Hand-over after the visit to a rack-server maker

They need a 2.5-inch hot-swap drive tray: an empty carrier for one SAS or SATA drive, changed from the cold aisle with the server running and without tools. Volume is 200,000 a year, with a price aim of €2.50 each.

**Drive.** It is 69.6 to 70.1 mm wide, up to 100.45 long and 7 to 15 high. M3 side holes lie 14.0 and 90.6 mm from the connector end, 3.0 from the base. Their stock M3 x 5 countersunk screws may enter 3 mm at most. It travels base up, with a 15 mm drive at the bay's mid-height.

**Bay (fixed, steel).** 77 mm wide, 17 high. A mated drive's connector end lies 115.8 mm behind the cage's front edge. The right wall has a slot that we may pull on: it starts 2.5 mm behind that edge and is 6 long, 11 high and 3 deep.

**Handling**
- The connector resists with about 25 N over its last 3 mm. The hand should need 20 N at most.
- One finger releases the tray with 10 N at most. The grip then comes out at least 8 mm by itself.
- When home, nothing stands more than 6 mm in front of the cage, because of the rack door.
- It must last 500 swaps, with no rattle.

**Electrical.** The drive's casing must be earthed to the bay before the connector mates. The front must screen, touching all four sides of the bay, with no opening over 6 mm across.

**Lights.** Two backplane LEDs must show at the front. They sit just behind the drive's connector end, 36 mm left of the bay's centre, 1.6 and 4.2 mm below mid-height.

**Air.** The drive gives off up to 9 W. Front-to-rear air may warm by 15 K.

**General.** Empty mass is 25 g at most, since they ship racks full of empty trays. Plastics are to UL 94 V-0. Service is 10 to 35 °C, storage -40 to 65 °C.

The designer's answer:

**What the hand, the connector and the air ask for**

The connector's 25 N is more than the 20 N allowed at the hand, so the tray needs leverage. I size the handle for 20 N at its end and the release for 10 N. The drive's 9 W at a 15 K rise needs 9 / (1.2 × 1005 × 15) = 0.0005 m³/s, or 0.5 l/s, through a front that must also screen.

Room at the sides is the tightest limit. A 77 mm bay less a 70.1 mm drive leaves 3.45 mm a side for structure, springs, earthing and light.

**Two rails and a crossbar, moulded in one**

A folded steel tray is the obvious alternative. Two plain sides of 0.8 mm sheet, 103.6 × 15.4 mm, already weigh 2 × 103.6 × 15.4 × 0.8 × 0.00785 = 20 g. That leaves 5 g for the whole front, and the sheet would still need separate springs and light guides.

I mould the frame in PC-ABS V-0 instead. The €2.50 aim favours this too, because one shot makes the rails, crossbar, vertical springs, clip seats and light channels.

The rails are 3 mm thick and 70.3 mm apart, so the widest drive enters with 0.2 mm to spare. Outside they measure 76.3 mm. They are open above and below, which suits every drive height. The screws draw them onto the drive, which then stiffens the frame.

Eight moulded bows take out the vertical play. They stand 17.6 mm high overall, so each flattens 0.3 mm in the bay. Bending strain in a 1.1 mm bow over its 23 mm slot is about 12 × 1.1 × 0.3 / 23² = 0.75%. The lower left bows lose width to the light pipes, so they are 1.6 mm thick and see about 1.1%.

**One clip for side play and earth**

Moulded side springs would stop the rattle but not conduct. Four identical clips of 0.2 mm hard 301 strip do both. Using one shape in all four places needs only one progressive die, which again serves the price.

Each clip's eyelet lies under a drive screw, and its arch stands 0.8 mm proud of the rail. The bay leaves 0.35 mm, so the arch is pressed 0.44 mm. The arches touch the walls long before the last 3 mm of travel.

The screw head sits in one 90° cone through clip and rail. Clip and rail take 2.35 mm of the M3 x 5 screw, so at most 2.65 mm enters the drive.

**A lever that pulls on the wall slot**

A push-in tray with a snap latch would put the full 25 N on the hand. I use a lever at the right end, 39.5 mm from pivot to end, with a toe for the slot and a heel for the cage's edge.

Shut, the toe reaches 2.0 mm into the slot and bears 6 mm from the pivot: 39.5 / 6 = 6.6:1. Thirty degrees earlier the slope of the toe's face lowers this to about 4.4:1. Those 30° draw the tray in by about 3.6 mm. The connector therefore asks 25 / 4.4 = 5.7 N at the hand.

With 20 N at the end, the toe carries 20 × 39.5 / 6 = 132 N and the pin 152 N. The toe's root is 3.2 × 10 mm and sees about 20 MPa. The lever is polycarbonate V-0, as the most heavily used moulding.

The pin is a 2 mm stainless semi-tubular rivet. Each bezel ear is 1.95 mm thick, so bearing is 152 / (2 × 1.95 × 2) = 19 MPa.

A torsion spring of 0.5 mm wire round the pin throws the lever out. With the tray home, the lever turns about 14° before its heel meets the cage, which brings its end out 9 mm. Pulling further parts the connector. Free of the bay, it opens to a stop at 62° and serves as the pull handle.

**A button that presses in and a hook that moves sideways**

A hook fixed to the button would move along the same line as the lever's tongue and never clear it. A separate pawl turns the motion. The button slides in 1.4 mm, pushes a lobe 5.2 mm from the pawl's trunnions and turns it 16°. The hook, 7.3 mm away, moves 7.3 × sin 16° = 2.0 mm aside, against an overlap of 1.1 mm. A pull on the latched lever turns the hook further on, not off.

The button's coil spring has 12 turns of 0.35 mm wire and a rate of about 1.1 N/mm. It is compressed 2.8 mm at rest and 4.2 mm when pressed, which gives about 3 to 4.6 N.

**A screen that breathes**

Conductive foam round the edge would touch the bay but leave the air openings unscreened. One stamping of 0.07 mm 301 strip does both jobs. It has 29 hexagons, 3 mm across flats, and sprung fingers on all four sides: eleven above, eleven below, three at the left and two short ones at the hinge.

The hexagons total 29 × 7.8 = 226 mm², less what the crossbar's posts cover. The lever has a slot of its own, 4.6 mm high, so that it doesn't close the front. Behind the crossbar's windows at least 1.15 mm stays free before the drive.

**Light without a circuit board**

LEDs on the tray would need a board and a contact. Two pipes of clear polycarbonate V-0, 1.5 mm thick, run inside the left rail from the backplane's LEDs and step across to two dots on the bezel. A tab on each lies in the crossbar and stops it turning.

**Processes and bought parts**

At 200,000 a year all plastic parts but the label are injection moulded, with draft along the pull and side cores for the bow slots, clip seats and pin holes. The shield and clips come from progressive dies, the springs from coiling machines, the pin from cold heading, and the label is die-cut from white-coated polyimide film. Only the two 2 × 6 mm thread-forming screws are bought.

**Putting it together**

1. Slide the four clips 1.6 mm along the rails into their seats.
2. Thread in the lower light pipe, then the upper one.
3. Hold lever and torsion spring between the bezel's ears, push in the pin and roll its end over.
4. Insert button and pawl together, then the button's spring, and snap the shield over the back. The front now holds together.
5. Push the front onto the crossbar, where two pegs locate it, and drive the two screws from behind.
6. Stick on the label.

**Check against the brief**

- Drive and screws: met. The gap is 70.3 mm, and the screws enter 2.65 mm at most. The longest drive clears the crossbar's corners by 103.6 - 100.45 - 2.7 = 0.45 mm. The holes lie 4.5 mm above mid-height, which centres a 15 mm drive.
- Bay: met. The rails are 76.3 mm wide. With the lever shut, only sprung parts exceed 77 × 17, and the lever's toe, which enters the wall slot. Shut, the toe sets the drive's connector end 113.3 + 2.5 = 115.8 mm behind the cage's edge, as asked.
- Hand force: to be tested. I estimate about 9 N, with the pawl and friction added to the connector's 5.7 N.
- Lever drive over the last 3 mm: met, 3.6 mm.
- Release: to be tested. The spring asks for about 4.6 N, and friction comes on top.
- Grip comes out 8 mm: met, 9 mm.
- Projection: met, 4.4 mm in front of the cage, where 6 mm is allowed.
- 500 swaps and no rattle: to be tested, above all the bows, which stay bent for years. The force they keep at 0.75 to 1.1% strain must first be worked out from the grade's creep data.
- Earth before mating: met. The rear arches touch the walls 75.2 + 12.2 = 87.4 mm before home, the connector only in the last 3 mm.
- Screening: met on geometry. The largest opening in the plate is a light-pipe slot, 4.9 mm long. The windows between the long rows' fingers are about 7.5 mm long, but they lie along the cage's walls, so that from the front only their 3.9 mm width is open. The screening itself is to be tested.
- Lights: brightness to be tested.
- Air: to be tested. The honeycomb is only about a fifth of the face, so its pressure loss at 0.5 l/s must be worked out and the buyer asked what the fans can give.
- Mass: met, 20 g against 25 g.
- V-0: not shown until the grades are chosen. All plastic parts need grades that are rated V-0 at their thinnest walls. For the light pipes that is the 1.2 mm tab, for the label its 0.1 mm film. Plain polycarbonate pipes and a PET label would miss it.
- Temperatures: to be tested.
- Price: not costed.

The weakest place is the hinge-side screw. At a 20 N pull I estimate 290 N in it, with local yielding at its holes and about 0.02 mm of set. That stays open: the crossbar must become thicker than its 1.4 mm under the screw's head, or a second screw must share the pull. The empty rails are also soft: the left one yields from an estimated 5 N sideways at its tip, until a drive ties them together. Empty trays therefore need a removable tie between the tips, unless the buyer can rule out such a load in handling and shipping.

design.py (build123d, millimetres) builds the pieces and their assembly, and ends with product, the parts list, where each made piece names the folder of its shop programs. Its other words: bodies: what moves as one, the first standing still; joins: how the copies of a body hold; joints: a tree, each at 0 in the pose drawn; after: joints that move first; holds_by: the pair that keeps a setting, or hand, or load; flexible: thin and springy; stops: copies that meet at the end of a range; loops: pins that close a linkage; springs: their two ends; order: each copy with the way it comes from, and how far; show: about six seconds of the product at work; set: formed after fitting; along: threaded on before the wire is fixed; part_of: the larger machine; yearly: how many are made in a year; spec: the ratings, loads, sizes and flows of such a product; tools: tool points with their payload.

FILE: design.py
from math import acos, asin, atan2, cos, degrees, hypot, radians, sin

from build123d import *


# x runs across the tray, y from the crossbar's front face to the rear, z from the mid-plane.
DRAFT, PLAY = 0.5, 0.2

# The rails mate with an SFF-8201 2.5-inch drive, base upward; its front face lies 9.85 before the front holes, and leaves a plenum behind the crossbar.
DRIVE_W, DRIVE_H, DRIVE_PLAY = 69.85, 15, 0.45
HOLE_PITCH, HOLE_FROM_BASE, HOLE_D, HOLE_Y = 76.6, 3, 3.4, 13
HOLE_Z, MID_Y = DRIVE_H / 2 - HOLE_FROM_BASE, HOLE_Y + HOLE_PITCH / 2

# Frame. Its outside mates with the server maker's own bay, taken as 77 wide and 17 high
RAIL_T, RAIL_H, RAIL_L = 3, 15.4, 103.6
INNER = (DRIVE_W + DRIVE_PLAY) / 2
OUTER, EDGE = INNER + RAIL_T, RAIL_H / 2
TIP_L, TIP_TAPER, TIP_R, CORNER_R = 3, 0.6, 2, 0.8
CUTAWAY_Y, CUTAWAY_Z = 92, -2
BOW_AT, BOW_SPAN, BOW_SLOT, BOW_TOP, SLOT_RISE = 19, 26, 23, 8.8, 1
# A bow is (thickness, its slot's floor and corner radius); all eight are equally stiff.
UPPER_BOW, LOWER_RIGHT_BOW = (1.1, 5.8, 0.3), (1.1, 4.6, 0.9)
LOWER_LEFT_BOW = (1.6, 5.4, 0.3)  # the light pipes' rebate narrows it, so it is thicker
NOTCH_W, NOTCH_DEEP = 3.6, 1
BAR_T, BAR_END_T, BAR_HALF, GUSSET = 2, 1.4, 25, 3.9
BAR_LOW_T, CORNER_T, CORNER_TOP = 1.2, 2.7, 7  # the lower rim lets the air out, and thick corners take the lever's pull
BAR_VENTS = [(-25, -14.2, 9.2), (-6.5, -1.8, 9.2), (1.8, 23.5, 11)]  # from, to and height; lower beside the button's spring
RECESSES, RECESS_DEEP = [(45.5, 50.5), (83, 90.8)], 1.8  # in the right rail; they run out at its lower edge
TIP_SLOT_Y, TIP_SLOT_Z = (99.8, 102), (2, 6.3)
KEY_Y, KEY_Z = (90, 93.5), -5
PEEP_Y, PEEP_Z = (80, 83), (-2.7, 0.3)
LIFT = BOW_TOP

# A clip's seat, measured along the rail from the middle between the holes; the leaf has room to sink under its neck.
POCKET_DEEP, NECK_DEEP, TAIL_DEEP = 0.85, 1.7, 1.6
INSIDE_DEEP = 0.25  # the tongue's pocket is shallow and runs out at the upper edge
INSIDE_FROM, WINDOW_FROM, WINDOW_TO, PLATE_FROM, TAIL_FROM, TAIL_TO = 11.3, 14, 22, 34.4, 43.3, 46.5
SEAT_W, PLATE_SEAT_W, TAIL_SEAT_W = 4.5, 6.8, 3.9
POCKET = OUTER - POCKET_DEEP
CLIP_SEAT = [((OUTER - NECK_DEEP, OUTER), (WINDOW_TO, PLATE_FROM), SEAT_W), ((POCKET, OUTER), (PLATE_FROM, TAIL_FROM), PLATE_SEAT_W),
             ((INNER, OUTER), (WINDOW_FROM, WINDOW_TO), SEAT_W), ((INNER, OUTER), (TAIL_FROM, TAIL_TO), TAIL_SEAT_W)]
INNER_POCKETS = [(INSIDE_FROM, WINDOW_FROM + 1, INSIDE_DEEP), (TAIL_FROM - 2, TAIL_FROM, INSIDE_DEEP), (TAIL_FROM - 0.3, TAIL_TO + 0.3, TAIL_DEEP)]

# Side clip: bends are (flat before it, angle, inside radius), from the tip of the hook to the tongue
CLIP_T, CLIP_W, CLIP_R = 0.2, 4.2, 0.95
PLATE_W, PLATE_ENDS, TONGUE_W, TONGUE_L = 6.4, (-3.7, 3.2), 2.6, 2
# The 90 degree head of an ISO 7046 M3 x 5 drive screw lies flush, on one cone through the clip's eye and the rail.
SINK_D, EYE_D = 5, 4.7  # hard strip takes no deep dimple, so the eye is coined
HOOK_W, HOOK_L, TAIL_L = 3.6, 1.4, TAIL_FROM - HOLE_PITCH / 2
STEP, STEP_L, NECK_L, RISE, RISE_L, ARCH_R, FALL, TIP_FLAT = 35, 0.2, 3, 28, 1.6, 9, 30, 2.8
CLIP_PRELOAD = 3  # degrees by which the leaf pulls its tongue against the rail
CLIP_SLIDE = HOOK_L + PLAY
CLIP_LEAF = [(HOOK_L, 180, CLIP_R), (TAIL_FROM - PLATE_FROM, STEP, CLIP_R), (STEP_L, -STEP, CLIP_R), (NECK_L, -RISE, CLIP_R), (RISE_L, RISE + FALL, ARCH_R)]

# Bezel
SHIELD_T = 0.07
LEFT, RIGHT, BEZEL_H, BEZEL_R, EDGE_R, BACK_R = -37.3, 36.2, 15, 1.4, 1, 1.3
BACK, FACE, WALL = -SHIELD_T, -10, 1.4
FLOOR = BACK - WALL
WINDOW_X, WINDOW_H, STEP_X, RECESS_H = -26.2, 9.2, -9.5, 12
BLOCK_WALL, FUNNEL_D = 1.1, 3.3
HEX_AF, HEX_PITCH, HEX_X, HEX_COUNT, WINDOW_HEXES = 3, 4.1, -3.5, 8, 3
DOT_X, DOT_Z = -33.5, 2.3
SCREW_X, BOSS_D, BOSS_Y, EAR_R, EAR_GAP = 29, 4.4, -6.4, 2.5, 10.2
SCREW_D, SCREW_L, SCREW_HEAD, SCREW_HEAD_H, PILOT_D, CLEAR_D = 2, 6, 4, 0.6, 1.6, 2.3
PEG_X, PEG_Z, PEG_D, PEG_L, PEG_HOLE = 26.3, 5.3, 1.5, 1.3, 1.6  # two pegs locate the bezel and the shield on the crossbar

# Shield: a row of fingers is (count, pitch, width), then (start inside the bezel's edge, fold, its radius, dive, how deep its band is sunk)
BAND_W, BAND_R, BAND_SUNK, BAND_SLIDE, CROWN_R = 0.6, 0.3, 0.45, 0.6, 4  # a band slides forward as its fingers flatten
LONG_ROW, SIDE_ROW = (11, 6.72, 2.8, 0.9, 42, 0.8, 35, BAND_SUNK), (3, 4.7, 2.5, 0.6, 49, 1, 24, 0)
LAND = 0.2  # the windows between the fingers stop short of the folds
# Two short fingers close the bay at the hinge end, behind the toe's sweep
END_X, END_Z, END_BENDS, END_TIP = 36.8, (2, 5.9), [(LAND, 40, 0.8), (1.2, 95, 0.8)], 0.3

# Lever, drawn shut about its pivot; arcs are given by three points
PIVOT, OPEN = (32.5, -9.3), 62
LEVER_L, LEVER_END, BAR_H, BAR_R, WEB_H = 39.5, 1, 2.8, 0.6, 11.8
LIP_ARC = [(-LEVER_L, 0), (-20, -0.8), (0, -2.7)]
INNER_ARC = [(-LEVER_L, 0), (-20, -1.2), (LEVER_END, -4.3)]
OUTER_ARC = [(-LEVER_L, -2.2), (-20, -3.5), (LEVER_END, -7.3)]
WEB_FRONT = [(-LEVER_L, -1), (-20, -2.6), (LEVER_END, -6)]
WEB_BACK = [(-LEVER_L, 0.6), (-20, -0.4), (LEVER_END, -2.4)]
RIB_ARC = [(-LEVER_L, 2.2), (-25, 1.2), (-10.5, -0.5)]
VENT_H, VENT_END = 4.6, -12
HUB_R, HUB_H, ROOT_R, CAM_T, HUB_FOOT, COIL_ROOM = 2.7, EAR_GAP - PLAY, 2, 1.6, 0.4, 2.1
LEG_FLARE = 15  # degrees by which the spring's pocket opens toward the toe, so that the open lever clears the fixed leg
TOE = [(3.4, -1), (8, 0), (8, 1.4), (0.8, 2.6)]  # bears in the slot of the bay's wall
HEEL = [(5.5, -6.2), (5.5, -4.5), (3.4, -3)]  # pushes off the cage's edge
TONGUE_X, TONGUE_Y, TONGUE_BACK, BRIDGE_Y = -42, (1.1, 2.8), -37.5, 0.7

# The pivot pin is a semi-tubular rivet, headed below and rolled over above; the shield's bands are scalloped round its ends.
PIN_D, PIN_HEAD_D, PIN_HEAD_H, PIN_BORE, PIN_HOLLOW, EAR_BORE, HUB_BORE = 2, 2.8, 0.4, 1.4, 0.8, 2.1, 2.2
PIN_GRIP, SCALLOP_R = BEZEL_H - 2 * BAND_SUNK, PIN_HEAD_D / 2 + BAND_SLIDE
WIRE, COIL_D, COIL_PITCH, TURNS, COIL_Z, PRELOAD = 0.5, 3.2, 0.55, 5, -3, 20
FIXED_LEG_X, LEVER_LEG_AT = 25.8, 0.77

# Button: it slides straight in on two ribs, and turns the pawl by a notch in its side.
PAD_X, PAD_W, PAD_H, PAD_R, PAD_Y = -12.9, 5, 8.4, 1.8, -12.3
STROKE, GUIDE_W, GUIDE_H, GUIDE_Y, CHEEK = 1.4, 2, 10.8, -8.3, 1.1
BORE_D, BORE_Y, BORE_Z = 2.7, -8.5, 2.1
COIL_OD, COIL_WIRE, COIL_TURNS, COIL_FREE = 2.5, 0.35, 12, 11.2

# Pawl, about its trunnions: a round lobe lies in the button's notch, and a hook holds the lever's tongue
ROCKER, TRUNNION_D, TRUNNION_L, PAWL_T, PAWL_Z = (-8.1, -1.3), 2, 6.6, 2.4, -1.6
LOBE, LOBE_D, CATCH, OVERTRAVEL, RAMP, ARM_T = (-4.8, -2.1), 1.4, 1.1, 0.4, 1.3, 1.8
HOOK_X, HOOK_Y = PIVOT[0] + TONGUE_X + CATCH - ROCKER[0], PIVOT[1] + TONGUE_Y[0] - OVERTRAVEL - ROCKER[1]
ROCK = degrees(asin((LOBE[1] + STROKE) / hypot(*LOBE)) - asin(LOBE[1] / hypot(*LOBE)))

# Light pipes: they run through a tunnel, a rebate, a saddle and the tip of the left rail, and a tab keys each in the crossbar
PIPE_D, PIPE_BORE, PIPE_X, PIPE_Z = 1.5, 1.7, -36, (-1.6, -4.2)
REBATE = PIPE_BORE / 2 - PIPE_X
JOG_FROM, JOG_TO, PIPE_END = -7.5, 5.5, RAIL_L - 0.3
TAB_T, TAB_Y, TAB_REACH = 1.2, (0.1, 1.4), 1.8
TUNNEL_L, SADDLE, SHROUD_L, SADDLE_MOUTH = 10, (47, 50), 4, 1.1

LABEL_L, LABEL_H, LABEL_T, LABEL_Z = 32.5, 6.8, 0.1, -2.4


def turned(point, angle, about=(0, 0)):
    """A point of the plan, turned about the origin and then moved to another place."""
    v = Vector(point).rotate(Axis.Z, angle) + about
    return v.X, v.Y


def block(xs, ys, zs, mode=Mode.ADD):
    """A box between two values on each axis."""
    spans = [sorted(s) for s in (xs, ys, zs)]
    return add(Solid.make_box(*(b - a for a, b in spans), Plane(origin=[a for a, _ in spans])), mode=mode)


def patch(xs, ys, mode=Mode.ADD):
    """A rectangle between two values on each axis of the sketch."""
    return add(Pos(sum(xs) / 2, sum(ys) / 2) * Face.make_rect(abs(xs[1] - xs[0]), abs(ys[1] - ys[0])), mode=mode)


def both(size, about=0):
    return about - size / 2, about + size / 2


def front(y):
    """A sketch plane across the tray that looks toward the front."""
    return Plane.XZ.offset(-y)


def drafted(sketch, start, end, angle=DRAFT, plane=Plane.XZ):
    """A sketch in x and z, run from one y to another and narrowing by the draft; on Plane.XY it runs along z."""
    axis = Vector(*map(abs, plane.z_dir))
    base = Plane(axis * start, z_dir=axis * (end - start))
    prism = Solid.extrude((Pos(axis * start) * plane.location * sketch).face(), axis * (end - start))
    return prism.draft([f for f in prism.faces() if abs(f.normal_at().dot(axis)) < 0.5], base, angle)


def between(near, far):
    """The face between two arcs."""
    with BuildSketch() as band:
        with BuildLine():
            ThreePointArc(near)
            ThreePointArc(far)
            Line(near[0], far[0])
            Line(near[-1], far[-1])
        make_face()
    return band.sketch


def arch(middle, span, foot, crown, floor, r=0):
    """A face with a flat floor, an arched roof and corners of radius r."""
    a, b = both(span, middle)
    with BuildSketch() as face:
        with BuildLine():
            ThreePointArc((a, foot), (middle, crown), (b, foot))
            Polyline((b, foot), (b, floor), (a, floor), (a, foot))
        make_face()
        if r:
            fillet(face.vertices(), r)
    return face.sketch


def bent_path(start, heading, bends, last, t):
    """The middle line of a bent strip; positive angles turn left."""
    with BuildLine() as path:
        for flat, angle, r in bends:
            run = PolarLine(start, flat, heading)
            start, heading = JernArc(run @ 1, run % 1, r + t / 2, angle) @ 1, heading + angle
        PolarLine(start, last, heading)
    return path.wire()


def strip(middle, t):
    """The section of a bent strip."""
    sides = [[Edge.make_three_point_arc(*p) if e.geom_type == GeomType.CIRCLE else Edge.make_line(p[0], p[2])
              for e in middle.edges() for p in [[e @ u + (e % u).rotate(Axis.Z, way) * t / 2 for u in (0, 0.5, 1)]]] for way in (90, -90)]
    ends = [Edge.make_line(*(middle @ u + (middle % u).rotate(Axis.Z, way) * t / 2 for way in (90, -90))) for u in (0, 1)]
    return Face(Wire(sides[0] + sides[1] + ends))


def landed(start, heading, bends, level, angle, r, t):
    """The bends, and a last one after which the strip's middle runs flat at this level."""
    reached = (bent_path(start, heading, bends, 1, t) @ 1).Y
    return bends + [(1 + (reached - level - (r + t / 2) * (1 - cos(radians(angle)))) / sin(radians(abs(angle))), angle, r)]


def finger(row):
    """A finger's bends, its middle line, and how far along that line the windows beside it start and end."""
    inside, fold, r, dive, sunk = row[3:]
    start = (SHIELD_T / 2, -inside - LAND)
    bends = landed(start, 90, [(LAND, fold, r), (2 * LAND, 90 - fold + dive, CROWN_R)], SHIELD_T / 2 - sunk, -dive, BAND_R, SHIELD_T)
    middle = bent_path(start, 90, bends, BAND_W, SHIELD_T)
    return bends, middle, (2 * LAND + radians(fold) * (r + SHIELD_T / 2), middle.length - BAND_W - radians(dive) * (BAND_R + SHIELD_T / 2) - LAND / 2)


def finger_gaps(row):
    """A row's whole width, and the middles of its windows."""
    count, pitch, wide = row[:3]
    return (count - 1) * pitch + wide, [(k + 1 - count / 2) * pitch for k in range(count - 1)]


def honeycomb(first, last):
    """Middles of the hexagons from column first to last: a middle row, and one between them above and below."""
    row = HEX_PITCH * sin(radians(60))
    return [(HEX_X + k * HEX_PITCH, 0) for k in range(first, last + 1)] + [
        (HEX_X + (k + 0.5) * HEX_PITCH, z) for k in range(first, last) for z in (-row, row)]


def pipe_jog(k):
    """How far pipe k steps from its channel to its dot, and at what angle above the level."""
    across, up = DOT_X - PIPE_X, (DOT_Z, -DOT_Z)[k] - PIPE_Z[k]
    return hypot(across, up), degrees(atan2(up, across))


def pipe_slot(k, start, end, wide):
    """A round-ended slot in x and z, between two distances along the jog of pipe k."""
    with BuildSketch(mode=Mode.PRIVATE) as slot, Locations(Location((PIPE_X, PIPE_Z[k]), pipe_jog(k)[1]) * Pos((start + end) / 2)):
        SlotCenterToCenter(end - start, wide)
    return slot.sketch


def jogged(k, y):
    """How far pipe k has stepped aside at this y, in the rear half of its jog."""
    jog = pipe_jog(k)[0]
    radius = ((JOG_TO - JOG_FROM) ** 2 + jog ** 2) / (4 * jog)
    return radius - (radius ** 2 - (JOG_TO - y) ** 2) ** 0.5


def pipe_window(k):
    """The shield's opening for pipe k, under 5 long."""
    return pipe_slot(k, jogged(k, 0), pipe_jog(k)[0], PIPE_BORE + PLAY)


BEZEL_HEXES = honeycomb(0, HEX_COUNT - 1)
SHIELD_HEXES = BEZEL_HEXES + honeycomb(-2 - WINDOW_HEXES, -3)
SCREWS, PEGS = [(-SCREW_X, 0), (SCREW_X, 0)], [(-PEG_X, PEG_Z), (PEG_X, PEG_Z)]
CLIP_START = (TAIL_L - HOOK_L, -2 * CLIP_R - CLIP_T / 2)
CLIP_BENDS = landed(CLIP_START, 0, CLIP_LEAF, POCKET_DEEP + INSIDE_DEEP - RAIL_T - CLIP_T / 2, -FALL, CLIP_R, CLIP_T)
PLATE_X, PLATE_H = (LEFT + SIDE_ROW[3] + LAND, END_X), BEZEL_H - 2 * (LONG_ROW[3] + LAND)
BAND_END = BACK + (finger(LONG_ROW)[1] @ 1).X
GROOVE_Y = (BAND_END - BAND_SLIDE, BAND_END + BAND_W + 2 * PLAY)


def frame_room(up):
    """The room between the rails above or below the mid-plane, widening from there by the draft."""
    corner = INNER - GUSSET
    with BuildSketch() as plan:
        patch(both(2 * INNER), (CORNER_T, RAIL_L + 1))
        patch(both(2 * BAR_HALF), (BAR_T, CORNER_T))
        if up > 0:
            for side in (1, -1):
                patch((side * BAR_HALF, side * corner), (BAR_END_T, CORNER_T))
        else:
            patch((BAR_VENTS[1][0], BAR_HALF), (BAR_LOW_T, BAR_T))
            for run in RECESSES:
                patch((INNER, INNER + RECESS_DEEP), run)
    room = drafted(plan.sketch, 0, up * RAIL_H, -DRAFT, Plane.XY)
    if up < 0:
        for run in [(TUNNEL_L, SADDLE[0]), (SADDLE[1], RAIL_L - SHROUD_L)]:
            room += drafted(Pos(-INNER, sum(run) / 2) * Face.make_rect(2 * (REBATE - INNER), run[1] - run[0]), PIPE_Z[0] + PIPE_BORE / 2, -RAIL_H, -DRAFT, Plane.XY)
        return room
    for near, far, deep in INNER_POCKETS:
        for y in both(near + far, MID_Y):
            room += drafted(Pos(0, y) * Face.make_rect(2 * (INNER + deep), far - near), HOLE_Z - SEAT_W / 2, RAIL_H, -DRAFT, Plane.XY)
    # The upper edge tapers into the corners, and the screws' heads dip below the mid-plane.
    with BuildSketch() as edge:
        for side in (1, -1):
            Polygon((side * corner, BAR_END_T), (side * INNER, CORNER_T), (side * INNER, CORNER_T + 1), (side * corner, CORNER_T + 1), align=None)
    heads = [Solid.make_cylinder(SCREW_HEAD / 2 + PLAY, CORNER_T - BAR_END_T, Plane((x, BAR_END_T, z), z_dir=(0, 1, 0))) for x, z in SCREWS]
    return room + [drafted(face, CORNER_TOP, RAIL_H, -DRAFT, Plane.XY) for face in edge.faces()] + heads


def pipe_tunnel():
    """The light pipes' way through the crossbar and the root of the left rail, with the slots for their jogs and tabs."""
    with BuildSketch() as mouth, Locations((PIPE_X + PLAY / 2, sum(PIPE_Z) / 2)):
        RectangleRounded(PIPE_BORE + 2 * PLAY, PIPE_Z[0] - PIPE_Z[1] + PIPE_BORE + PLAY, 0.5)
    ways = [(pipe_slot(k, 0, far, wide), deep) for k in (0, 1) for far, wide, deep in [
        (jogged(k, 0) + PLAY, PIPE_BORE, CORNER_T + 1), (pipe_jog(k)[0] + TAB_REACH, TAB_T + PLAY, TAB_Y[1] + PLAY / 2)]]
    return drafted(mouth.sketch, 0, TUNNEL_L + PLAY) + [Solid.extrude((front(0) * slot).face(), (0, deep, 0)) for slot, deep in ways]

def make_frame():
    with BuildPart() as frame:
        for side in (1, -1):
            with BuildSketch(Plane.YZ.offset(side * OUTER)) as rail:
                Rectangle(RAIL_L, RAIL_H, align=(Align.MIN, Align.CENTER))
                if side > 0:
                    patch((CUTAWAY_Y, RAIL_L), (-EDGE, CUTAWAY_Z), Mode.SUBTRACT)
                    fillet(rail.vertices().group_by(Axis.X)[1], CORNER_R)
                fillet(rail.vertices().filter_by(lambda v: v.X > RAIL_L - 1), TIP_R if side > 0 else TIP_R / 2)
                for up, (thick, floor, r) in [(1, UPPER_BOW), (-1, LOWER_RIGHT_BOW if side > 0 else LOWER_LEFT_BOW)]:
                    for y in both(2 * BOW_AT, MID_Y):
                        add(arch(y, BOW_SPAN, up * EDGE, up * BOW_TOP, 0))
                        add(arch(y, BOW_SLOT, up * (BOW_TOP - thick - SLOT_RISE), up * (BOW_TOP - thick), up * floor, r), mode=Mode.SUBTRACT)
                patch(both(NOTCH_W, MID_Y), (EDGE - NOTCH_DEEP, EDGE), Mode.SUBTRACT)
            extrude(amount=RAIL_T + 1, dir=(-side, 0, 0))
            # Lead-in for the bay's guides
            with BuildSketch():
                Polygon((side * OUTER, RAIL_L - TIP_L), (side * OUTER, RAIL_L), (side * (OUTER - TIP_TAPER), RAIL_L), align=None)
            extrude(amount=RAIL_H, both=True, mode=Mode.SUBTRACT)
        # Crossbar: its vents, and the holes for the bezel's screws and pegs, of which the right one is a slot
        block(both(2 * INNER), (0, CORNER_T + 1), both(RAIL_H))
        fillet(frame.edges().filter_by(Axis.Z).group_by(Axis.Y)[0], CORNER_R)
        add([frame_room(1), frame_room(-1)], mode=Mode.SUBTRACT)
        with BuildSketch(front(0)):
            for a, b, high in BAR_VENTS:
                with Locations(((a + b) / 2, 0)):
                    RectangleRounded(b - a, high, 1)
            with Locations(SCREWS):
                Circle(CLEAR_D / 2)
            with Locations(PEGS[0]):
                Circle(PEG_HOLE / 2)
            with Locations(PEGS[1]):
                SlotCenterToCenter(2 * PLAY, PEG_HOLE)
        extrude(amount=-CORNER_T, mode=Mode.SUBTRACT)
        # Seats of the four clips
        for side in (1, -1):
            for end in (1, -1):
                for deep, run, wide in CLIP_SEAT:
                    block([side * x for x in deep], [MID_Y + end * y for y in run], both(wide, HOLE_Z), Mode.SUBTRACT)
                with Locations(Plane((side * POCKET, MID_Y + end * HOLE_PITCH / 2, HOLE_Z), z_dir=(side, 0, 0))):
                    CounterSinkHole(HOLE_D / 2, SINK_D / 2 - CLIP_T, RAIL_T, 90)
        block((INNER, OUTER), TIP_SLOT_Y, TIP_SLOT_Z, Mode.SUBTRACT)
        # Left rail: a key notch, a window, and the light pipes' way; at the tip each pipe has a shroud of its own.
        block((-OUTER, -INNER), KEY_Y, (-EDGE, KEY_Z), Mode.SUBTRACT)
        block((-OUTER, -INNER), PEEP_Y, PEEP_Z, Mode.SUBTRACT)
        add(pipe_tunnel(), mode=Mode.SUBTRACT)
        for (start, end), back in [(SADDLE, RAIL_T), ((RAIL_L - SHROUD_L, RAIL_L), 0)]:
            with BuildSketch(front(end + PLAY)):
                with Locations(*[(PIPE_X - back / 2, z) for z in PIPE_Z]):
                    RectangleRounded(back + PIPE_BORE, PIPE_BORE, 0.8)
                with Locations(*[(-INNER, z) for z in PIPE_Z]):
                    Rectangle(PIPE_BORE, SADDLE_MOUTH)
            extrude(amount=end - start + 2 * PLAY, mode=Mode.SUBTRACT)
    return frame.part


def make_clip():
    """About its eyelet, on the pocket's floor; the hook lies toward +x."""
    with BuildPart() as clip:
        with BuildSketch(Plane.XZ):
            add(section := strip(bent_path(CLIP_START, 0, CLIP_BENDS, TIP_FLAT, CLIP_T), CLIP_T))
        extrude(amount=CLIP_W / 2, both=True)
        tip = section.bounding_box().min.X
        for y in (1, -1):
            block((tip - 1, tip + TONGUE_L), (y * TONGUE_W / 2, y * CLIP_W), both(2 * RAIL_T), Mode.SUBTRACT)
            block((0, 2 * TAIL_L), (y * HOOK_W / 2, y * CLIP_W), both(2 * RAIL_T), Mode.SUBTRACT)
        with BuildSketch() as plate:
            patch(PLATE_ENDS, both(PLATE_W))
            fillet(plate.vertices(), 0.5)
        extrude(amount=CLIP_T)
        with Locations((0, 0, CLIP_T)):
            CounterSinkHole(EYE_D / 2, SINK_D / 2, 1, 90)
    return clip.part


def make_bezel():
    with BuildPart() as bezel:
        with BuildSketch(mode=Mode.PRIVATE) as outline, Locations(((LEFT + RIGHT) / 2, 0)):
            RectangleRounded(RIGHT - LEFT, BEZEL_H, BEZEL_R)
        add(drafted(outline.sketch, FLOOR, FACE))
        fillet(bezel.faces().sort_by(Axis.Y)[0].edges(), EDGE_R)
        block((STEP_X, RIGHT), (FACE, FLOOR), both(BEZEL_H), Mode.SUBTRACT)
        # Right of the indicator block: the curved lips that the lever shuts on, ending in the hinge ears
        lip = [turned(p, 0, PIVOT) for p in LIP_ARC]
        with BuildSketch(mode=Mode.PRIVATE) as plan:
            with BuildLine():
                ThreePointArc(lip)
                Polyline(lip[-1], (RIGHT + PLAY, lip[-1][1] - 0.4), (RIGHT + PLAY, FLOOR), (STEP_X, FLOOR), (STEP_X, lip[0][1]), lip[0])
            make_face()
            fillet(plan.vertices().sort_by(Axis.Y)[0], EAR_R)
        add(extrude(plan.sketch, BEZEL_H, both=True, mode=Mode.PRIVATE) & drafted(outline.sketch, FLOOR, PAD_Y - 1))
        extrude(front(FLOOR) * outline.sketch, -WALL)
        fillet(bezel.faces().sort_by(Axis.Y)[-1].edges(), BACK_R)
        # Window and lever recess
        stem = PAD_X + PAD_W / 2
        with BuildSketch(mode=Mode.PRIVATE) as room:
            patch((WINDOW_X, STEP_X), both(WINDOW_H))
            patch((STEP_X, RIGHT + 1), both(RECESS_H))
            fillet(room.vertices().group_by(Axis.X)[0], 0.4)
        add(drafted(room.sketch, FLOOR, PAD_Y - 1, -DRAFT), mode=Mode.SUBTRACT)
        block((WINDOW_X + PLAY, stem + PLAY), (FLOOR, BACK), both(WINDOW_H - PLAY), Mode.SUBTRACT)
        with BuildSketch(front(BACK)), Locations(BEZEL_HEXES):
            RegularPolygon(HEX_AF / 2, 6, major_radius=False, rotation=30)
        extrude(amount=WALL, taper=2 * DRAFT, mode=Mode.SUBTRACT)
        # The indicator block is cored out from behind, and funnels lead the light pipes into their holes
        with BuildSketch(mode=Mode.PRIVATE) as hollow:
            with Locations(((LEFT + WINDOW_X) / 2, 0)):
                RectangleRounded(WINDOW_X - LEFT - 2 * BLOCK_WALL, RECESS_H, 0.5)
            with Locations((BOSS_D / 2 - SCREW_X, 0)):
                SlotCenterToCenter(BOSS_D, BOSS_D, mode=Mode.SUBTRACT)
        add(drafted(hollow.sketch, BACK, FACE + WALL), mode=Mode.SUBTRACT)
        with Locations(*[Plane((DOT_X, FACE + WALL, z), z_dir=(0, 1, 0)) for z in (DOT_Z, -DOT_Z)]):
            CounterSinkHole(PIPE_BORE / 2, FUNNEL_D / 2, WALL, 90)
        # Pegs and screw bosses
        with BuildSketch(front(BACK)), Locations(PEGS):
            Circle(PEG_D / 2)
        extrude(amount=-PEG_L)
        chamfer(bezel.edges().group_by(Axis.Y)[-1], 0.3)
        with BuildSketch(mode=Mode.PRIVATE) as boss, Locations((SCREW_X, 0)):
            Circle(BOSS_D / 2)
        add(drafted(boss.sketch, FLOOR, BOSS_Y))
        for x, y in [(SCREW_X, BOSS_Y + 1), (-SCREW_X, FACE + WALL)]:
            with BuildSketch(mode=Mode.PRIVATE) as pilot, Locations((x, 0)):
                Circle(PILOT_D / 2)
            add(drafted(pilot.sketch, BACK, y), mode=Mode.SUBTRACT)
        # The button's guides and the pawl's bearings
        add(guide(PLAY, BACK), mode=Mode.SUBTRACT)
        seat = TRUNNION_D + PLAY
        block((stem + PLAY, ROCKER[0] + seat / 2 + CHEEK), (FLOOR, ROCKER[1] - seat / 2 - CHEEK), (-RECESS_H / 2 - PLAY, PAWL_Z + TRUNNION_L / 2 + PLAY + CHEEK))
        block((stem, ROCKER[0] + seat / 2), (GUIDE_Y, BACK), both(PAWL_T + PLAY, PAWL_Z), Mode.SUBTRACT)
        with BuildSketch(Plane.XY.offset(PAWL_Z)), Locations((ROCKER[0], ROCKER[1] + seat / 2)):
            SlotCenterToCenter(seat, seat, rotation=90)
        extrude(amount=TRUNNION_L / 2 + PLAY, both=True, mode=Mode.SUBTRACT)
        toe = [turned(Vector(TOE[2]) + (Vector(TOE[3]) - Vector(TOE[2])) * k, OPEN, PIVOT) for k in (0.1, 0.45)]
        wide, gaps = finger_gaps(LONG_ROW)
        for up in (1, -1):
            # A pad thickens the hinge ear, and a stop meets the open lever's toe
            with BuildSketch(Plane.XY.offset(up * EAR_GAP / 2)):
                with Locations(PIVOT):
                    Circle(EAR_R)
                patch(both(2 * EAR_R, PIVOT[0]), (PIVOT[1], FLOOR))
            extrude(amount=(RECESS_H - EAR_GAP) / 2 + PLAY, dir=(0, 0, up))
            with BuildSketch(Plane.XY.offset(up * (HUB_H / 2 - CAM_T))):
                Polygon((toe[0][0], FLOOR), *toe, (toe[1][0] - CHEEK, toe[1][1]), (toe[1][0] - 2 * CHEEK, FLOOR), align=None)
            extrude(amount=(RECESS_H - HUB_H) / 2 + CAM_T + PLAY, dir=(0, 0, up))
            # The shield's band snaps into a groove, before the lands between its fingers.
            with BuildSketch(Plane.XY.offset(up * (BEZEL_H / 2 - BAND_SUNK))):
                patch((-wide / 2 - PLAY, RIGHT), (GROOVE_Y[0], BACK))
                for x in gaps:
                    patch(both(LONG_ROW[1] - LONG_ROW[2] - 2 * PLAY, x), (GROOVE_Y[1], BACK), Mode.SUBTRACT)
            extrude(amount=BAND_SUNK, dir=(0, 0, up), mode=Mode.SUBTRACT)
            with Locations(Plane((*PIVOT, up * BEZEL_H / 2), z_dir=(0, 0, up))):
                CounterBoreHole(EAR_BORE / 2, PIN_HEAD_D / 2 + PLAY, BAND_SUNK, BEZEL_H / 2)
    return bezel.part


def make_shield():
    with BuildPart() as shield:
        block(PLATE_X, (BACK, 0), both(PLATE_H))
        # Rows of arched fingers that end in a common band
        for row, out, edge in [(LONG_ROW, Vector(0, 0, 1), BEZEL_H / 2), (LONG_ROW, Vector(0, 0, -1), BEZEL_H / 2), (SIDE_ROW, Vector(-1, 0, 0), -LEFT)]:
            across = Plane(out * edge + (0, BACK), x_dir=(0, 1, 0), z_dir=Vector(0, 1, 0).cross(out))
            (_, middle, window), (wide, gaps) = finger(row), finger_gaps(row)
            with BuildSketch(across):
                add(strip(middle, SHIELD_T))
            extrude(amount=wide / 2, both=True)
            with BuildSketch(*[across.offset(gap) for gap in gaps]):
                add(strip(middle.trim(*(s / middle.length for s in window)), 2 * SHIELD_T))
            extrude(amount=(row[1] - row[2]) / 2, both=True, mode=Mode.SUBTRACT)
        with Locations(PIVOT):
            Cylinder(SCALLOP_R, RAIL_H, mode=Mode.SUBTRACT)
        with BuildSketch(*[Plane((0, BACK, z), x_dir=(0, 1, 0), z_dir=(0, 0, -1)) for z in (END_Z[1], -END_Z[0])]):
            add(strip(bent_path((SHIELD_T / 2, END_X), 90, END_BENDS, END_TIP, SHIELD_T), SHIELD_T))
        extrude(amount=END_Z[1] - END_Z[0])
        with BuildSketch(front(0)):
            with Locations(SHIELD_HEXES):
                RegularPolygon(HEX_AF / 2, 6, major_radius=False, rotation=30)
            with Locations(SCREWS):
                Circle(CLEAR_D / 2)
            with Locations(PEGS):
                Circle((PEG_D + PLAY) / 2)
            add([pipe_window(0), pipe_window(1)])
        extrude(amount=SHIELD_T, mode=Mode.SUBTRACT)
    return shield.part


def cam_gap():
    """The room between the hub and the lower cheek that the spring takes."""
    left, floor = -HUB_R - 2 * ROOT_R, CAM_T - HUB_H / 2
    mouth = turned((0, HUB_R + 1), -LEG_FLARE, (COIL_ROOM, 0))
    with BuildPart() as gap:
        with BuildSketch(Plane.XY.offset(floor)):
            Polygon((left, -COIL_ROOM), (COIL_ROOM, -COIL_ROOM), (COIL_ROOM, 0), mouth, (left, mouth[1]), align=None)
        extrude(amount=HUB_FOOT - floor)
        draft(gap.faces().filter_by(Plane.XY) + gap.faces().filter_by(Plane.YZ), Plane((0, -COIL_ROOM, 0), z_dir=(0, 1, 0)), -DRAFT)
    return gap.part


def vent():
    """The lever's slot for the air; it narrows toward the rear."""
    with BuildSketch() as slot:
        patch((-LEVER_L - 1, VENT_END), both(VENT_H))
    return drafted(slot.sketch, TONGUE_Y[1], OUTER_ARC[-1][1], -DRAFT)


def make_lever():
    with BuildPart() as web:
        # The web and its ribs, drafted toward the rear, and relieved for the ears' pads
        with BuildSketch():
            add(between(WEB_BACK, WEB_FRONT))
            with BuildLine():
                ThreePointArc(RIB_ARC)
                Polyline(RIB_ARC[-1], (RIB_ARC[-1][0], -3), INNER_ARC[1], INNER_ARC[0], RIB_ARC[0])
            make_face()
        extrude(amount=WEB_H / 2, both=True)
        draft(web.faces().filter_by(Plane.XY), Plane((0, INNER_ARC[-1][1], 0), z_dir=(0, 1, 0)), 2 * DRAFT)
        fillet(web.edges().group_by(lambda e: round(e.center().Y * e.length))[-1], BAR_R)
        add(vent(), mode=Mode.SUBTRACT)
        Cylinder(HUB_R + PLAY, BEZEL_H, mode=Mode.SUBTRACT)
    with BuildPart() as hub:
        # Hub, heel and toe, with radii at the roots of the web and the toe
        with BuildSketch() as cam:
            Polygon((-HUB_R, 0), (-HUB_R - ROOT_R, 0), (-HUB_R - ROOT_R, -4), WEB_FRONT[-1], *HEEL, *TOE, align=None)
            fillet([v for v in cam.vertices() if (v.X, v.Y) in (HEEL[-1], TOE[0])], BAR_R)
            with Locations((-HUB_R - ROOT_R, 0)):
                Circle(ROOT_R, mode=Mode.SUBTRACT)
            Circle(HUB_R)
        extrude(amount=HUB_H / 2, both=True)
        add(cam_gap(), mode=Mode.SUBTRACT)
        Cylinder(HUB_BORE / 2, BEZEL_H, mode=Mode.SUBTRACT)
    with BuildPart() as lever:
        # Two edge bars
        with BuildSketch(Plane.XY.offset(BEZEL_H / 2 - BAR_H), Plane.XY.offset(-BEZEL_H / 2)) as bars:
            add(between(INNER_ARC, OUTER_ARC))
            fillet(bars.vertices(), BAR_R + 0.1)
        extrude(amount=BAR_H, dir=(0, 0, 1))
        fillet([e for e in lever.edges() if abs(e.center().Z) > BEZEL_H / 2 - 0.1], BAR_R)
        add([web.part, hub.part])
        # A bridge across the vent's end carries the tongue.
        block((-LEVER_L, TONGUE_BACK), (BRIDGE_Y, TONGUE_Y[1]), both(VENT_H + 2 * CHEEK))
        block((TONGUE_X, -LEVER_L), TONGUE_Y, both(PAWL_T + 2 * PLAY, PAWL_Z))
        chamfer(lever.edges().filter_by(Axis.Z).group_by(Axis.X)[0].sort_by(Axis.Y)[-1], 0.6)
    return lever.part


def guide(play, rear):
    """The button's two ribs, or with play the bezel's grooves for them."""
    return drafted(Pos(PAD_X, 0) * Face.make_rect(GUIDE_W + play, GUIDE_H + play), rear, GUIDE_Y)


def make_button():
    """About the middle of the pad, at the crossbar's front face."""
    rear, (lobe_x, lobe_y) = BACK - STROKE, turned(LOBE, 0, (ROCKER[0] - PAD_X, ROCKER[1]))
    with BuildPart() as button:
        with BuildSketch(mode=Mode.PRIVATE) as pad:
            RectangleRounded(PAD_W, PAD_H, PAD_R)
        add(drafted(pad.sketch, rear, PAD_Y))
        fillet(button.faces().sort_by(Axis.Y)[0].edges(), 0.4)
        # The ribs, the spring's bore, and the room for the pawl with the notch for its lobe
        add(Pos(-PAD_X, 0) * guide(0, rear))
        with BuildSketch(mode=Mode.PRIVATE) as bore, Locations((0, BORE_Z)):
            Circle(BORE_D / 2)
        add(drafted(bore.sketch, BORE_Y, rear, -DRAFT), mode=Mode.SUBTRACT)
        notch = both(LOBE_D + PLAY, lobe_y)
        with BuildSketch(Plane.XY.offset(PAWL_Z)):
            patch((CHEEK - PAD_W / 2, PAD_W), (PAD_Y + CHEEK, notch[0] - CHEEK))
            patch((CHEEK - PAD_W / 2, PAD_W), notch)
            patch((lobe_x + LOBE_D / 2 - PLAY, PAD_W), (notch[0] - CHEEK, BACK))
        extrude(amount=(PAWL_T + PLAY) / 2, both=True, mode=Mode.SUBTRACT)
    return button.part


def make_pawl():
    """About its trunnions."""
    r, (x, y) = TRUNNION_D / 2, LOBE
    throat, nose = HOOK_X - CATCH - PLAY, HOOK_Y - RAMP - 0.3
    with BuildPart() as pawl:
        with BuildSketch() as plan:
            Polygon((0, r), (x + 1.6, y + 1), (x, y + 0.5), (x, y - 0.5), (throat - ARM_T + 0.3, y - 0.2), (throat - ARM_T, HOOK_Y), (throat - ARM_T, nose),
                    (HOOK_X - RAMP, nose), (HOOK_X, nose + RAMP), (HOOK_X, HOOK_Y), (throat, HOOK_Y), (throat, HOOK_Y + 2.6), (r, -r), (r, 0), align=None)
            fillet(plan.vertices().filter_by(lambda v: x < v.X < -r and v.Y < y), PLAY)
            Circle(r)
            with Locations(LOBE):
                Circle(LOBE_D / 2)
        extrude(amount=PAWL_T / 2, both=True)
        Cylinder(r, TRUNNION_L)
    return pawl.part


def make_button_spring():
    with BuildPart() as spring:
        with BuildSketch():
            Circle(COIL_OD / 2)
            Circle(COIL_OD / 2 - COIL_WIRE, mode=Mode.SUBTRACT)
        extrude(amount=BACK - BORE_Y)
    return spring.part


def make_pin(tube=0):
    """From the face of its head that bears; with a length of tube, as it is before its end is rolled over."""
    up = (Align.CENTER, Align.CENTER, Align.MIN)
    with BuildPart() as pin:
        with Locations((0, 0, -PIN_HEAD_H), *[(0, 0, PIN_GRIP)] * (not tube)):
            Cylinder(PIN_HEAD_D / 2, PIN_HEAD_H, align=up)
        fillet([e for e in pin.edges() if not -0.1 < e.center().Z < PIN_GRIP + 0.1 and e.is_closed], 0.3)
        Cylinder(PIN_D / 2, PIN_GRIP + tube, align=up)
        with Locations((0, 0, PIN_GRIP + PIN_HEAD_H - PIN_HOLLOW)):
            Cylinder(PIN_BORE / 2, PIN_GRIP, align=up, mode=Mode.SUBTRACT)
        if not tube:
            fillet(pin.edges().group_by(Axis.Z)[-1].sort_by(SortBy.RADIUS)[0], 0.3)
    return pin.part


def leg(tip, hand):
    """Where a straight leg to this tip leaves the coil, as an angle, and the leg's length."""
    return degrees(atan2(tip[1], tip[0]) + hand * acos(COIL_D / 2 / hypot(*tip))), (hypot(*tip) ** 2 - COIL_D ** 2 / 4) ** 0.5


FIXED_TIP = (FIXED_LEG_X - PIVOT[0], FLOOR - WIRE / 2 - PIVOT[1])
LEVER_TIP = turned(Edge.make_three_point_arc(*WEB_BACK) @ LEVER_LEG_AT + (0, WIRE / 2), OPEN)

(COIL_FROM, FIXED_LEG), (COIL_TO, LEVER_LEG) = leg(FIXED_TIP, -1), leg(LEVER_TIP, 1)
WRAP = 360 * TURNS + (COIL_FROM - COIL_TO) % 360
COIL_TOP = COIL_Z + COIL_PITCH * WRAP / 360


def make_torsion_spring():
    """About the pivot, wound left-handed, so that shutting the lever winds it up."""
    with BuildPart() as spring:
        with BuildLine() as wire:
            coil = add(Edge.make_helix(COIL_PITCH, COIL_TOP - COIL_Z, COIL_D / 2, (0, 0, COIL_Z), lefthand=True).rotate(Axis.Z, COIL_FROM)).edge()
            first = Line((*FIXED_TIP, COIL_Z), coil @ 0)
            Line(coil @ 1, (*LEVER_TIP, COIL_TOP))
        with BuildSketch(Plane(first @ 0, z_dir=first % 0)):
            Circle(WIRE / 2)
        sweep(path=wire.wire())
    return spring.part


def make_pipe(k):
    """Along y, with its jog toward +x."""
    jog = pipe_jog(k)[0]
    with BuildPart() as pipe:
        with BuildLine() as path:
            Line((0, PIPE_END), (0, JOG_TO))
            bend = TangentArc((0, JOG_TO), (jog / 2, (JOG_FROM + JOG_TO) / 2), tangent=(0, -1))
            TangentArc(bend @ 1, (jog, JOG_FROM), tangent=bend % 1)
            Line((jog, JOG_FROM), (jog, FACE))
        with BuildSketch(front(PIPE_END)):
            Circle(PIPE_D / 2)
        sweep(path=path.wire())
        fillet(pipe.faces().sort_by(Axis.Y)[0].edges(), PLAY)
        # The tab keeps the pipe from turning, and lies between the shield and the floor of its slot.
        block((jogged(k, sum(TAB_Y) / 2), jog + TAB_REACH), TAB_Y, both(TAB_T))
    return pipe.part


def make_screw():
    # Thread-forming screw for plastics with a low, cross-recessed head
    with BuildPart() as screw:
        Cylinder(SCREW_D / 2, SCREW_L, align=(Align.CENTER, Align.CENTER, Align.MAX))
        Cylinder(SCREW_HEAD / 2, SCREW_HEAD_H, align=(Align.CENTER, Align.CENTER, Align.MIN))
        with BuildSketch(Plane.XY.offset(SCREW_HEAD_H)):
            Rectangle(SCREW_D, 0.5)
            Rectangle(0.5, SCREW_D)
        extrude(amount=-SCREW_HEAD_H, mode=Mode.SUBTRACT)
    return screw.part


def make_label():
    # Barcode label, blank
    with BuildPart() as label:
        with BuildSketch():
            RectangleRounded(LABEL_L, LABEL_H, 0.5)
        extrude(amount=LABEL_T)
    return label.part


def pipe_place(k):
    return Pos(PIPE_X, 0, LIFT + PIPE_Z[k]) * Rot(0, -pipe_jog(k)[1], 0)


if __name__ == "__main__":
    clip, screw, mid = make_clip(), make_screw(), Pos(0, 0, LIFT)
    seats = [Plane((side * POCKET, MID_Y + end * HOLE_PITCH / 2, LIFT + HOLE_Z), (0, end, 0), (side, 0, 0)).location for side in (-1, 1) for end in (-1, 1)]
    assembly = Compound(children=[
        mid * make_frame(),  # Frame-1
        *[seat * clip for seat in seats],  # Side clip
        pipe_place(0) * make_pipe(0),  # Upper light pipe-1
        pipe_place(1) * make_pipe(1),  # Lower light pipe-1
        mid * make_shield(),  # EMI shield-1
        mid * make_bezel(),  # Bezel-1
        Pos(*PIVOT, LIFT) * Rot(0, 0, OPEN) * make_lever(),  # Lever-1
        Pos(*PIVOT, LIFT - PIN_GRIP / 2) * make_pin(),  # Pivot pin-1
        Pos(*PIVOT, LIFT) * make_torsion_spring(),  # Torsion spring-1
        Pos(PAD_X, 0, LIFT) * make_button(),  # Release button-1
        Pos(*ROCKER, LIFT + PAWL_Z) * make_pawl(),  # Pawl-1
        Pos(PAD_X, BACK, LIFT + BORE_Z) * Rot(90, 0, 0) * make_button_spring(),  # Button spring-1
        *[Pos(x, BAR_END_T, LIFT) * Rot(-90, 0, 0) * screw for x, _ in SCREWS],  # Bezel screw
        Plane((-OUTER, MID_Y, LIFT + LABEL_Z), (0, -1, 0), (-1, 0, 0)).location * make_label(),  # Label-1
    ])

GREY, STEEL = "#d2d0cc plastic", "stainless steel"
product = {
    "name": "2.5-inch hot-swap drive tray",
    "yearly": 200000,
    "part_of": "rack server",
    "pieces": {
        "Frame": {"folder": "frame", "material": "PC-ABS V0", "finish": "#2c2d30 plastic"},
        "Side clip": {"folder": "side_clip", "material": "stainless spring steel 301", "finish": STEEL, "flexible": True},
        "Upper light pipe": {"folder": "upper_light_pipe", "material": "PC V0", "finish": "clear"},
        "Lower light pipe": {"folder": "lower_light_pipe", "material": "PC V0", "finish": "clear"},
        "EMI shield": {"folder": "emi_shield", "material": "stainless spring steel 301", "finish": STEEL, "flexible": True},
        "Bezel": {"folder": "bezel", "material": "PC-ABS V0", "finish": GREY},
        "Lever": {"folder": "lever", "material": "PC V0", "finish": GREY},
        "Pivot pin": {"folder": "pivot_pin", "material": "stainless steel 304", "finish": STEEL, "set": True},
        "Torsion spring": {"folder": "torsion_spring", "material": "stainless spring steel 301", "finish": STEEL},
        "Release button": {"folder": "release_button", "material": "PC-ABS V0", "finish": GREY},
        "Pawl": {"folder": "pawl", "material": "PC-ABS V0", "finish": GREY},
        "Button spring": {"folder": "button_spring", "material": "stainless spring steel 301", "finish": STEEL},
        "Bezel screw": {"bought": "low-head thread-forming screw for plastics 2 x 6, cross recess", "material": "steel", "finish": "zinc steel", "grams": 0.2,
                        "threads": [{"male": True, "d": SCREW_D, "pitch": -0.9, "from": [0, 0, 0], "to": [0, 0, -SCREW_L]}]},
        "Label": {"folder": "label", "material": "polyimide V0", "finish": "white plastic"},
    },
    "bodies": {"tray": ["Frame-1"], "lever": ["Lever-1"], "button": ["Release button-1"], "pawl": ["Pawl-1"]},
    "joins": [["Pivot pin-1", "Bezel-1", "stake"], ["EMI shield-1", "Bezel-1", "snap"], ["Label-1", "Frame-1", "glue"],
              *[[f"Side clip-{k}", "Frame-1", "snap"] for k in range(1, 5)]],
    "joints": [
        {"name": "release", "type": "slide", "on": "tray", "moves": "button", "at": [PAD_X, PAD_Y, LIFT], "axis": [0, 1, 0], "range": [0, STROKE]},
        {"name": "pawl", "type": "hinge", "on": "tray", "moves": "pawl", "at": [*ROCKER, LIFT + PAWL_Z], "axis": [0, 0, -1], "range": [0, ROCK]},
        # The lever stands open at 0, and is shut and latched at the end of its range.
        {"name": "lever", "type": "hinge", "on": "tray", "moves": "lever", "at": [*PIVOT, LIFT], "axis": [0, 0, -1], "range": [0, OPEN],
         "after": {"release": STROKE}, "holds_by": ["Pawl-1", "Lever-1"]},
    ],
    "loops": [{"between": ["button", "pawl"], "type": "slot", "at": [*turned(LOBE, 0, ROCKER), LIFT + PAWL_Z], "axis": [0, 0, 1], "along": [1, 0, 0]}],
    "stops": [{"joint": "lever", "at": 0, "between": ["Lever-1", "Bezel-1"]}, {"joint": "lever", "at": OPEN, "between": ["Lever-1", "Bezel-1"]},
              {"joint": "release", "at": 0, "between": ["Release button-1", "Bezel-1"]}, {"joint": "release", "at": STROKE, "between": ["Release button-1", "EMI shield-1"]}],
    "springs": [
        {"copy": "Torsion spring-1", "from": ["tray", [*turned(FIXED_TIP, 0, PIVOT), LIFT + COIL_Z]], "to": ["lever", [*turned(LEVER_TIP, 0, PIVOT), LIFT + COIL_TOP]]},
        {"copy": "Button spring-1", "from": ["tray", [PAD_X, BACK, LIFT + BORE_Z]], "to": ["button", [PAD_X, BORE_Y, LIFT + BORE_Z]]},
    ],
    "order": [
        {"put": ["Frame-1"]},
        *[{"put": [f"Side clip-{k + 1}"], "path": [[0, end * CLIP_SLIDE, 0], [side * 8, 0, 0]]} for k, (side, end) in enumerate([(-1, -1), (-1, 1), (1, -1), (1, 1)])],
        {"put": ["Lower light pipe-1"], "from": [0, -1, 0], "travel": RAIL_L},
        {"put": ["Upper light pipe-1"], "from": [0, -1, 0], "travel": RAIL_L},
        {"group": "front", "steps": [
            {"put": ["Bezel-1"]},
            {"group": "handle", "steps": [{"put": ["Lever-1"]}, {"put": ["Torsion spring-1"], "from": [*turned((0, 1), OPEN), 0], "travel": 12}]},
            {"put": ["@handle"], "from": [0, -1, 0], "travel": 15},
            {"put": ["Pivot pin-1"], "from": [0, 0, -1], "travel": 16},
            {"group": "latch", "steps": [{"put": ["Release button-1"]}, {"put": ["Pawl-1"], "from": [1, 0, 0], "travel": 5}]},
            {"put": ["@latch"], "from": [0, 1, 0], "travel": 14},
            {"put": ["Button spring-1"], "from": [0, 1, 0], "travel": 10},
            {"put": ["EMI shield-1"], "from": [0, 1, 0], "travel": 10}]},
        {"put": ["@front"], "from": [0, -1, 0], "travel": 12},
        {"put": ["Bezel screw-1", "Bezel screw-2"], "from": [0, 1, 0], "travel": 8},
        {"put": ["Label-1"], "from": [-1, 0, 0], "travel": 5},
    ],
    "show": [{"move": {"lever": OPEN - 8}, "seconds": 1.4}, {"move": {"release": STROKE}, "seconds": 0.2}, {"move": {"lever": OPEN}, "seconds": 0.3},
             {"move": {"release": 0}, "seconds": 0.2}, {"move": {"lever": OPEN}, "seconds": 1.4},
             {"move": {"release": STROKE}, "seconds": 0.8}, {"move": {"lever": 0}, "seconds": 1}, {"move": {"release": 0}, "seconds": 0.5}],
    "spec": {"mates": [["Frame-1", "drive 2.5 bay"]],
             "swap": {"pull": [0, -1, 0], "grip": "Lever-1", "release": "release", "tools": False},
             "air": {"in": [0, -1, 0], "watts": 9, "rise": 15}, "grams": 20,
             "loads": [{"joint": "lever", "newtons": 20}, {"joint": "release", "newtons": 10}]},
}
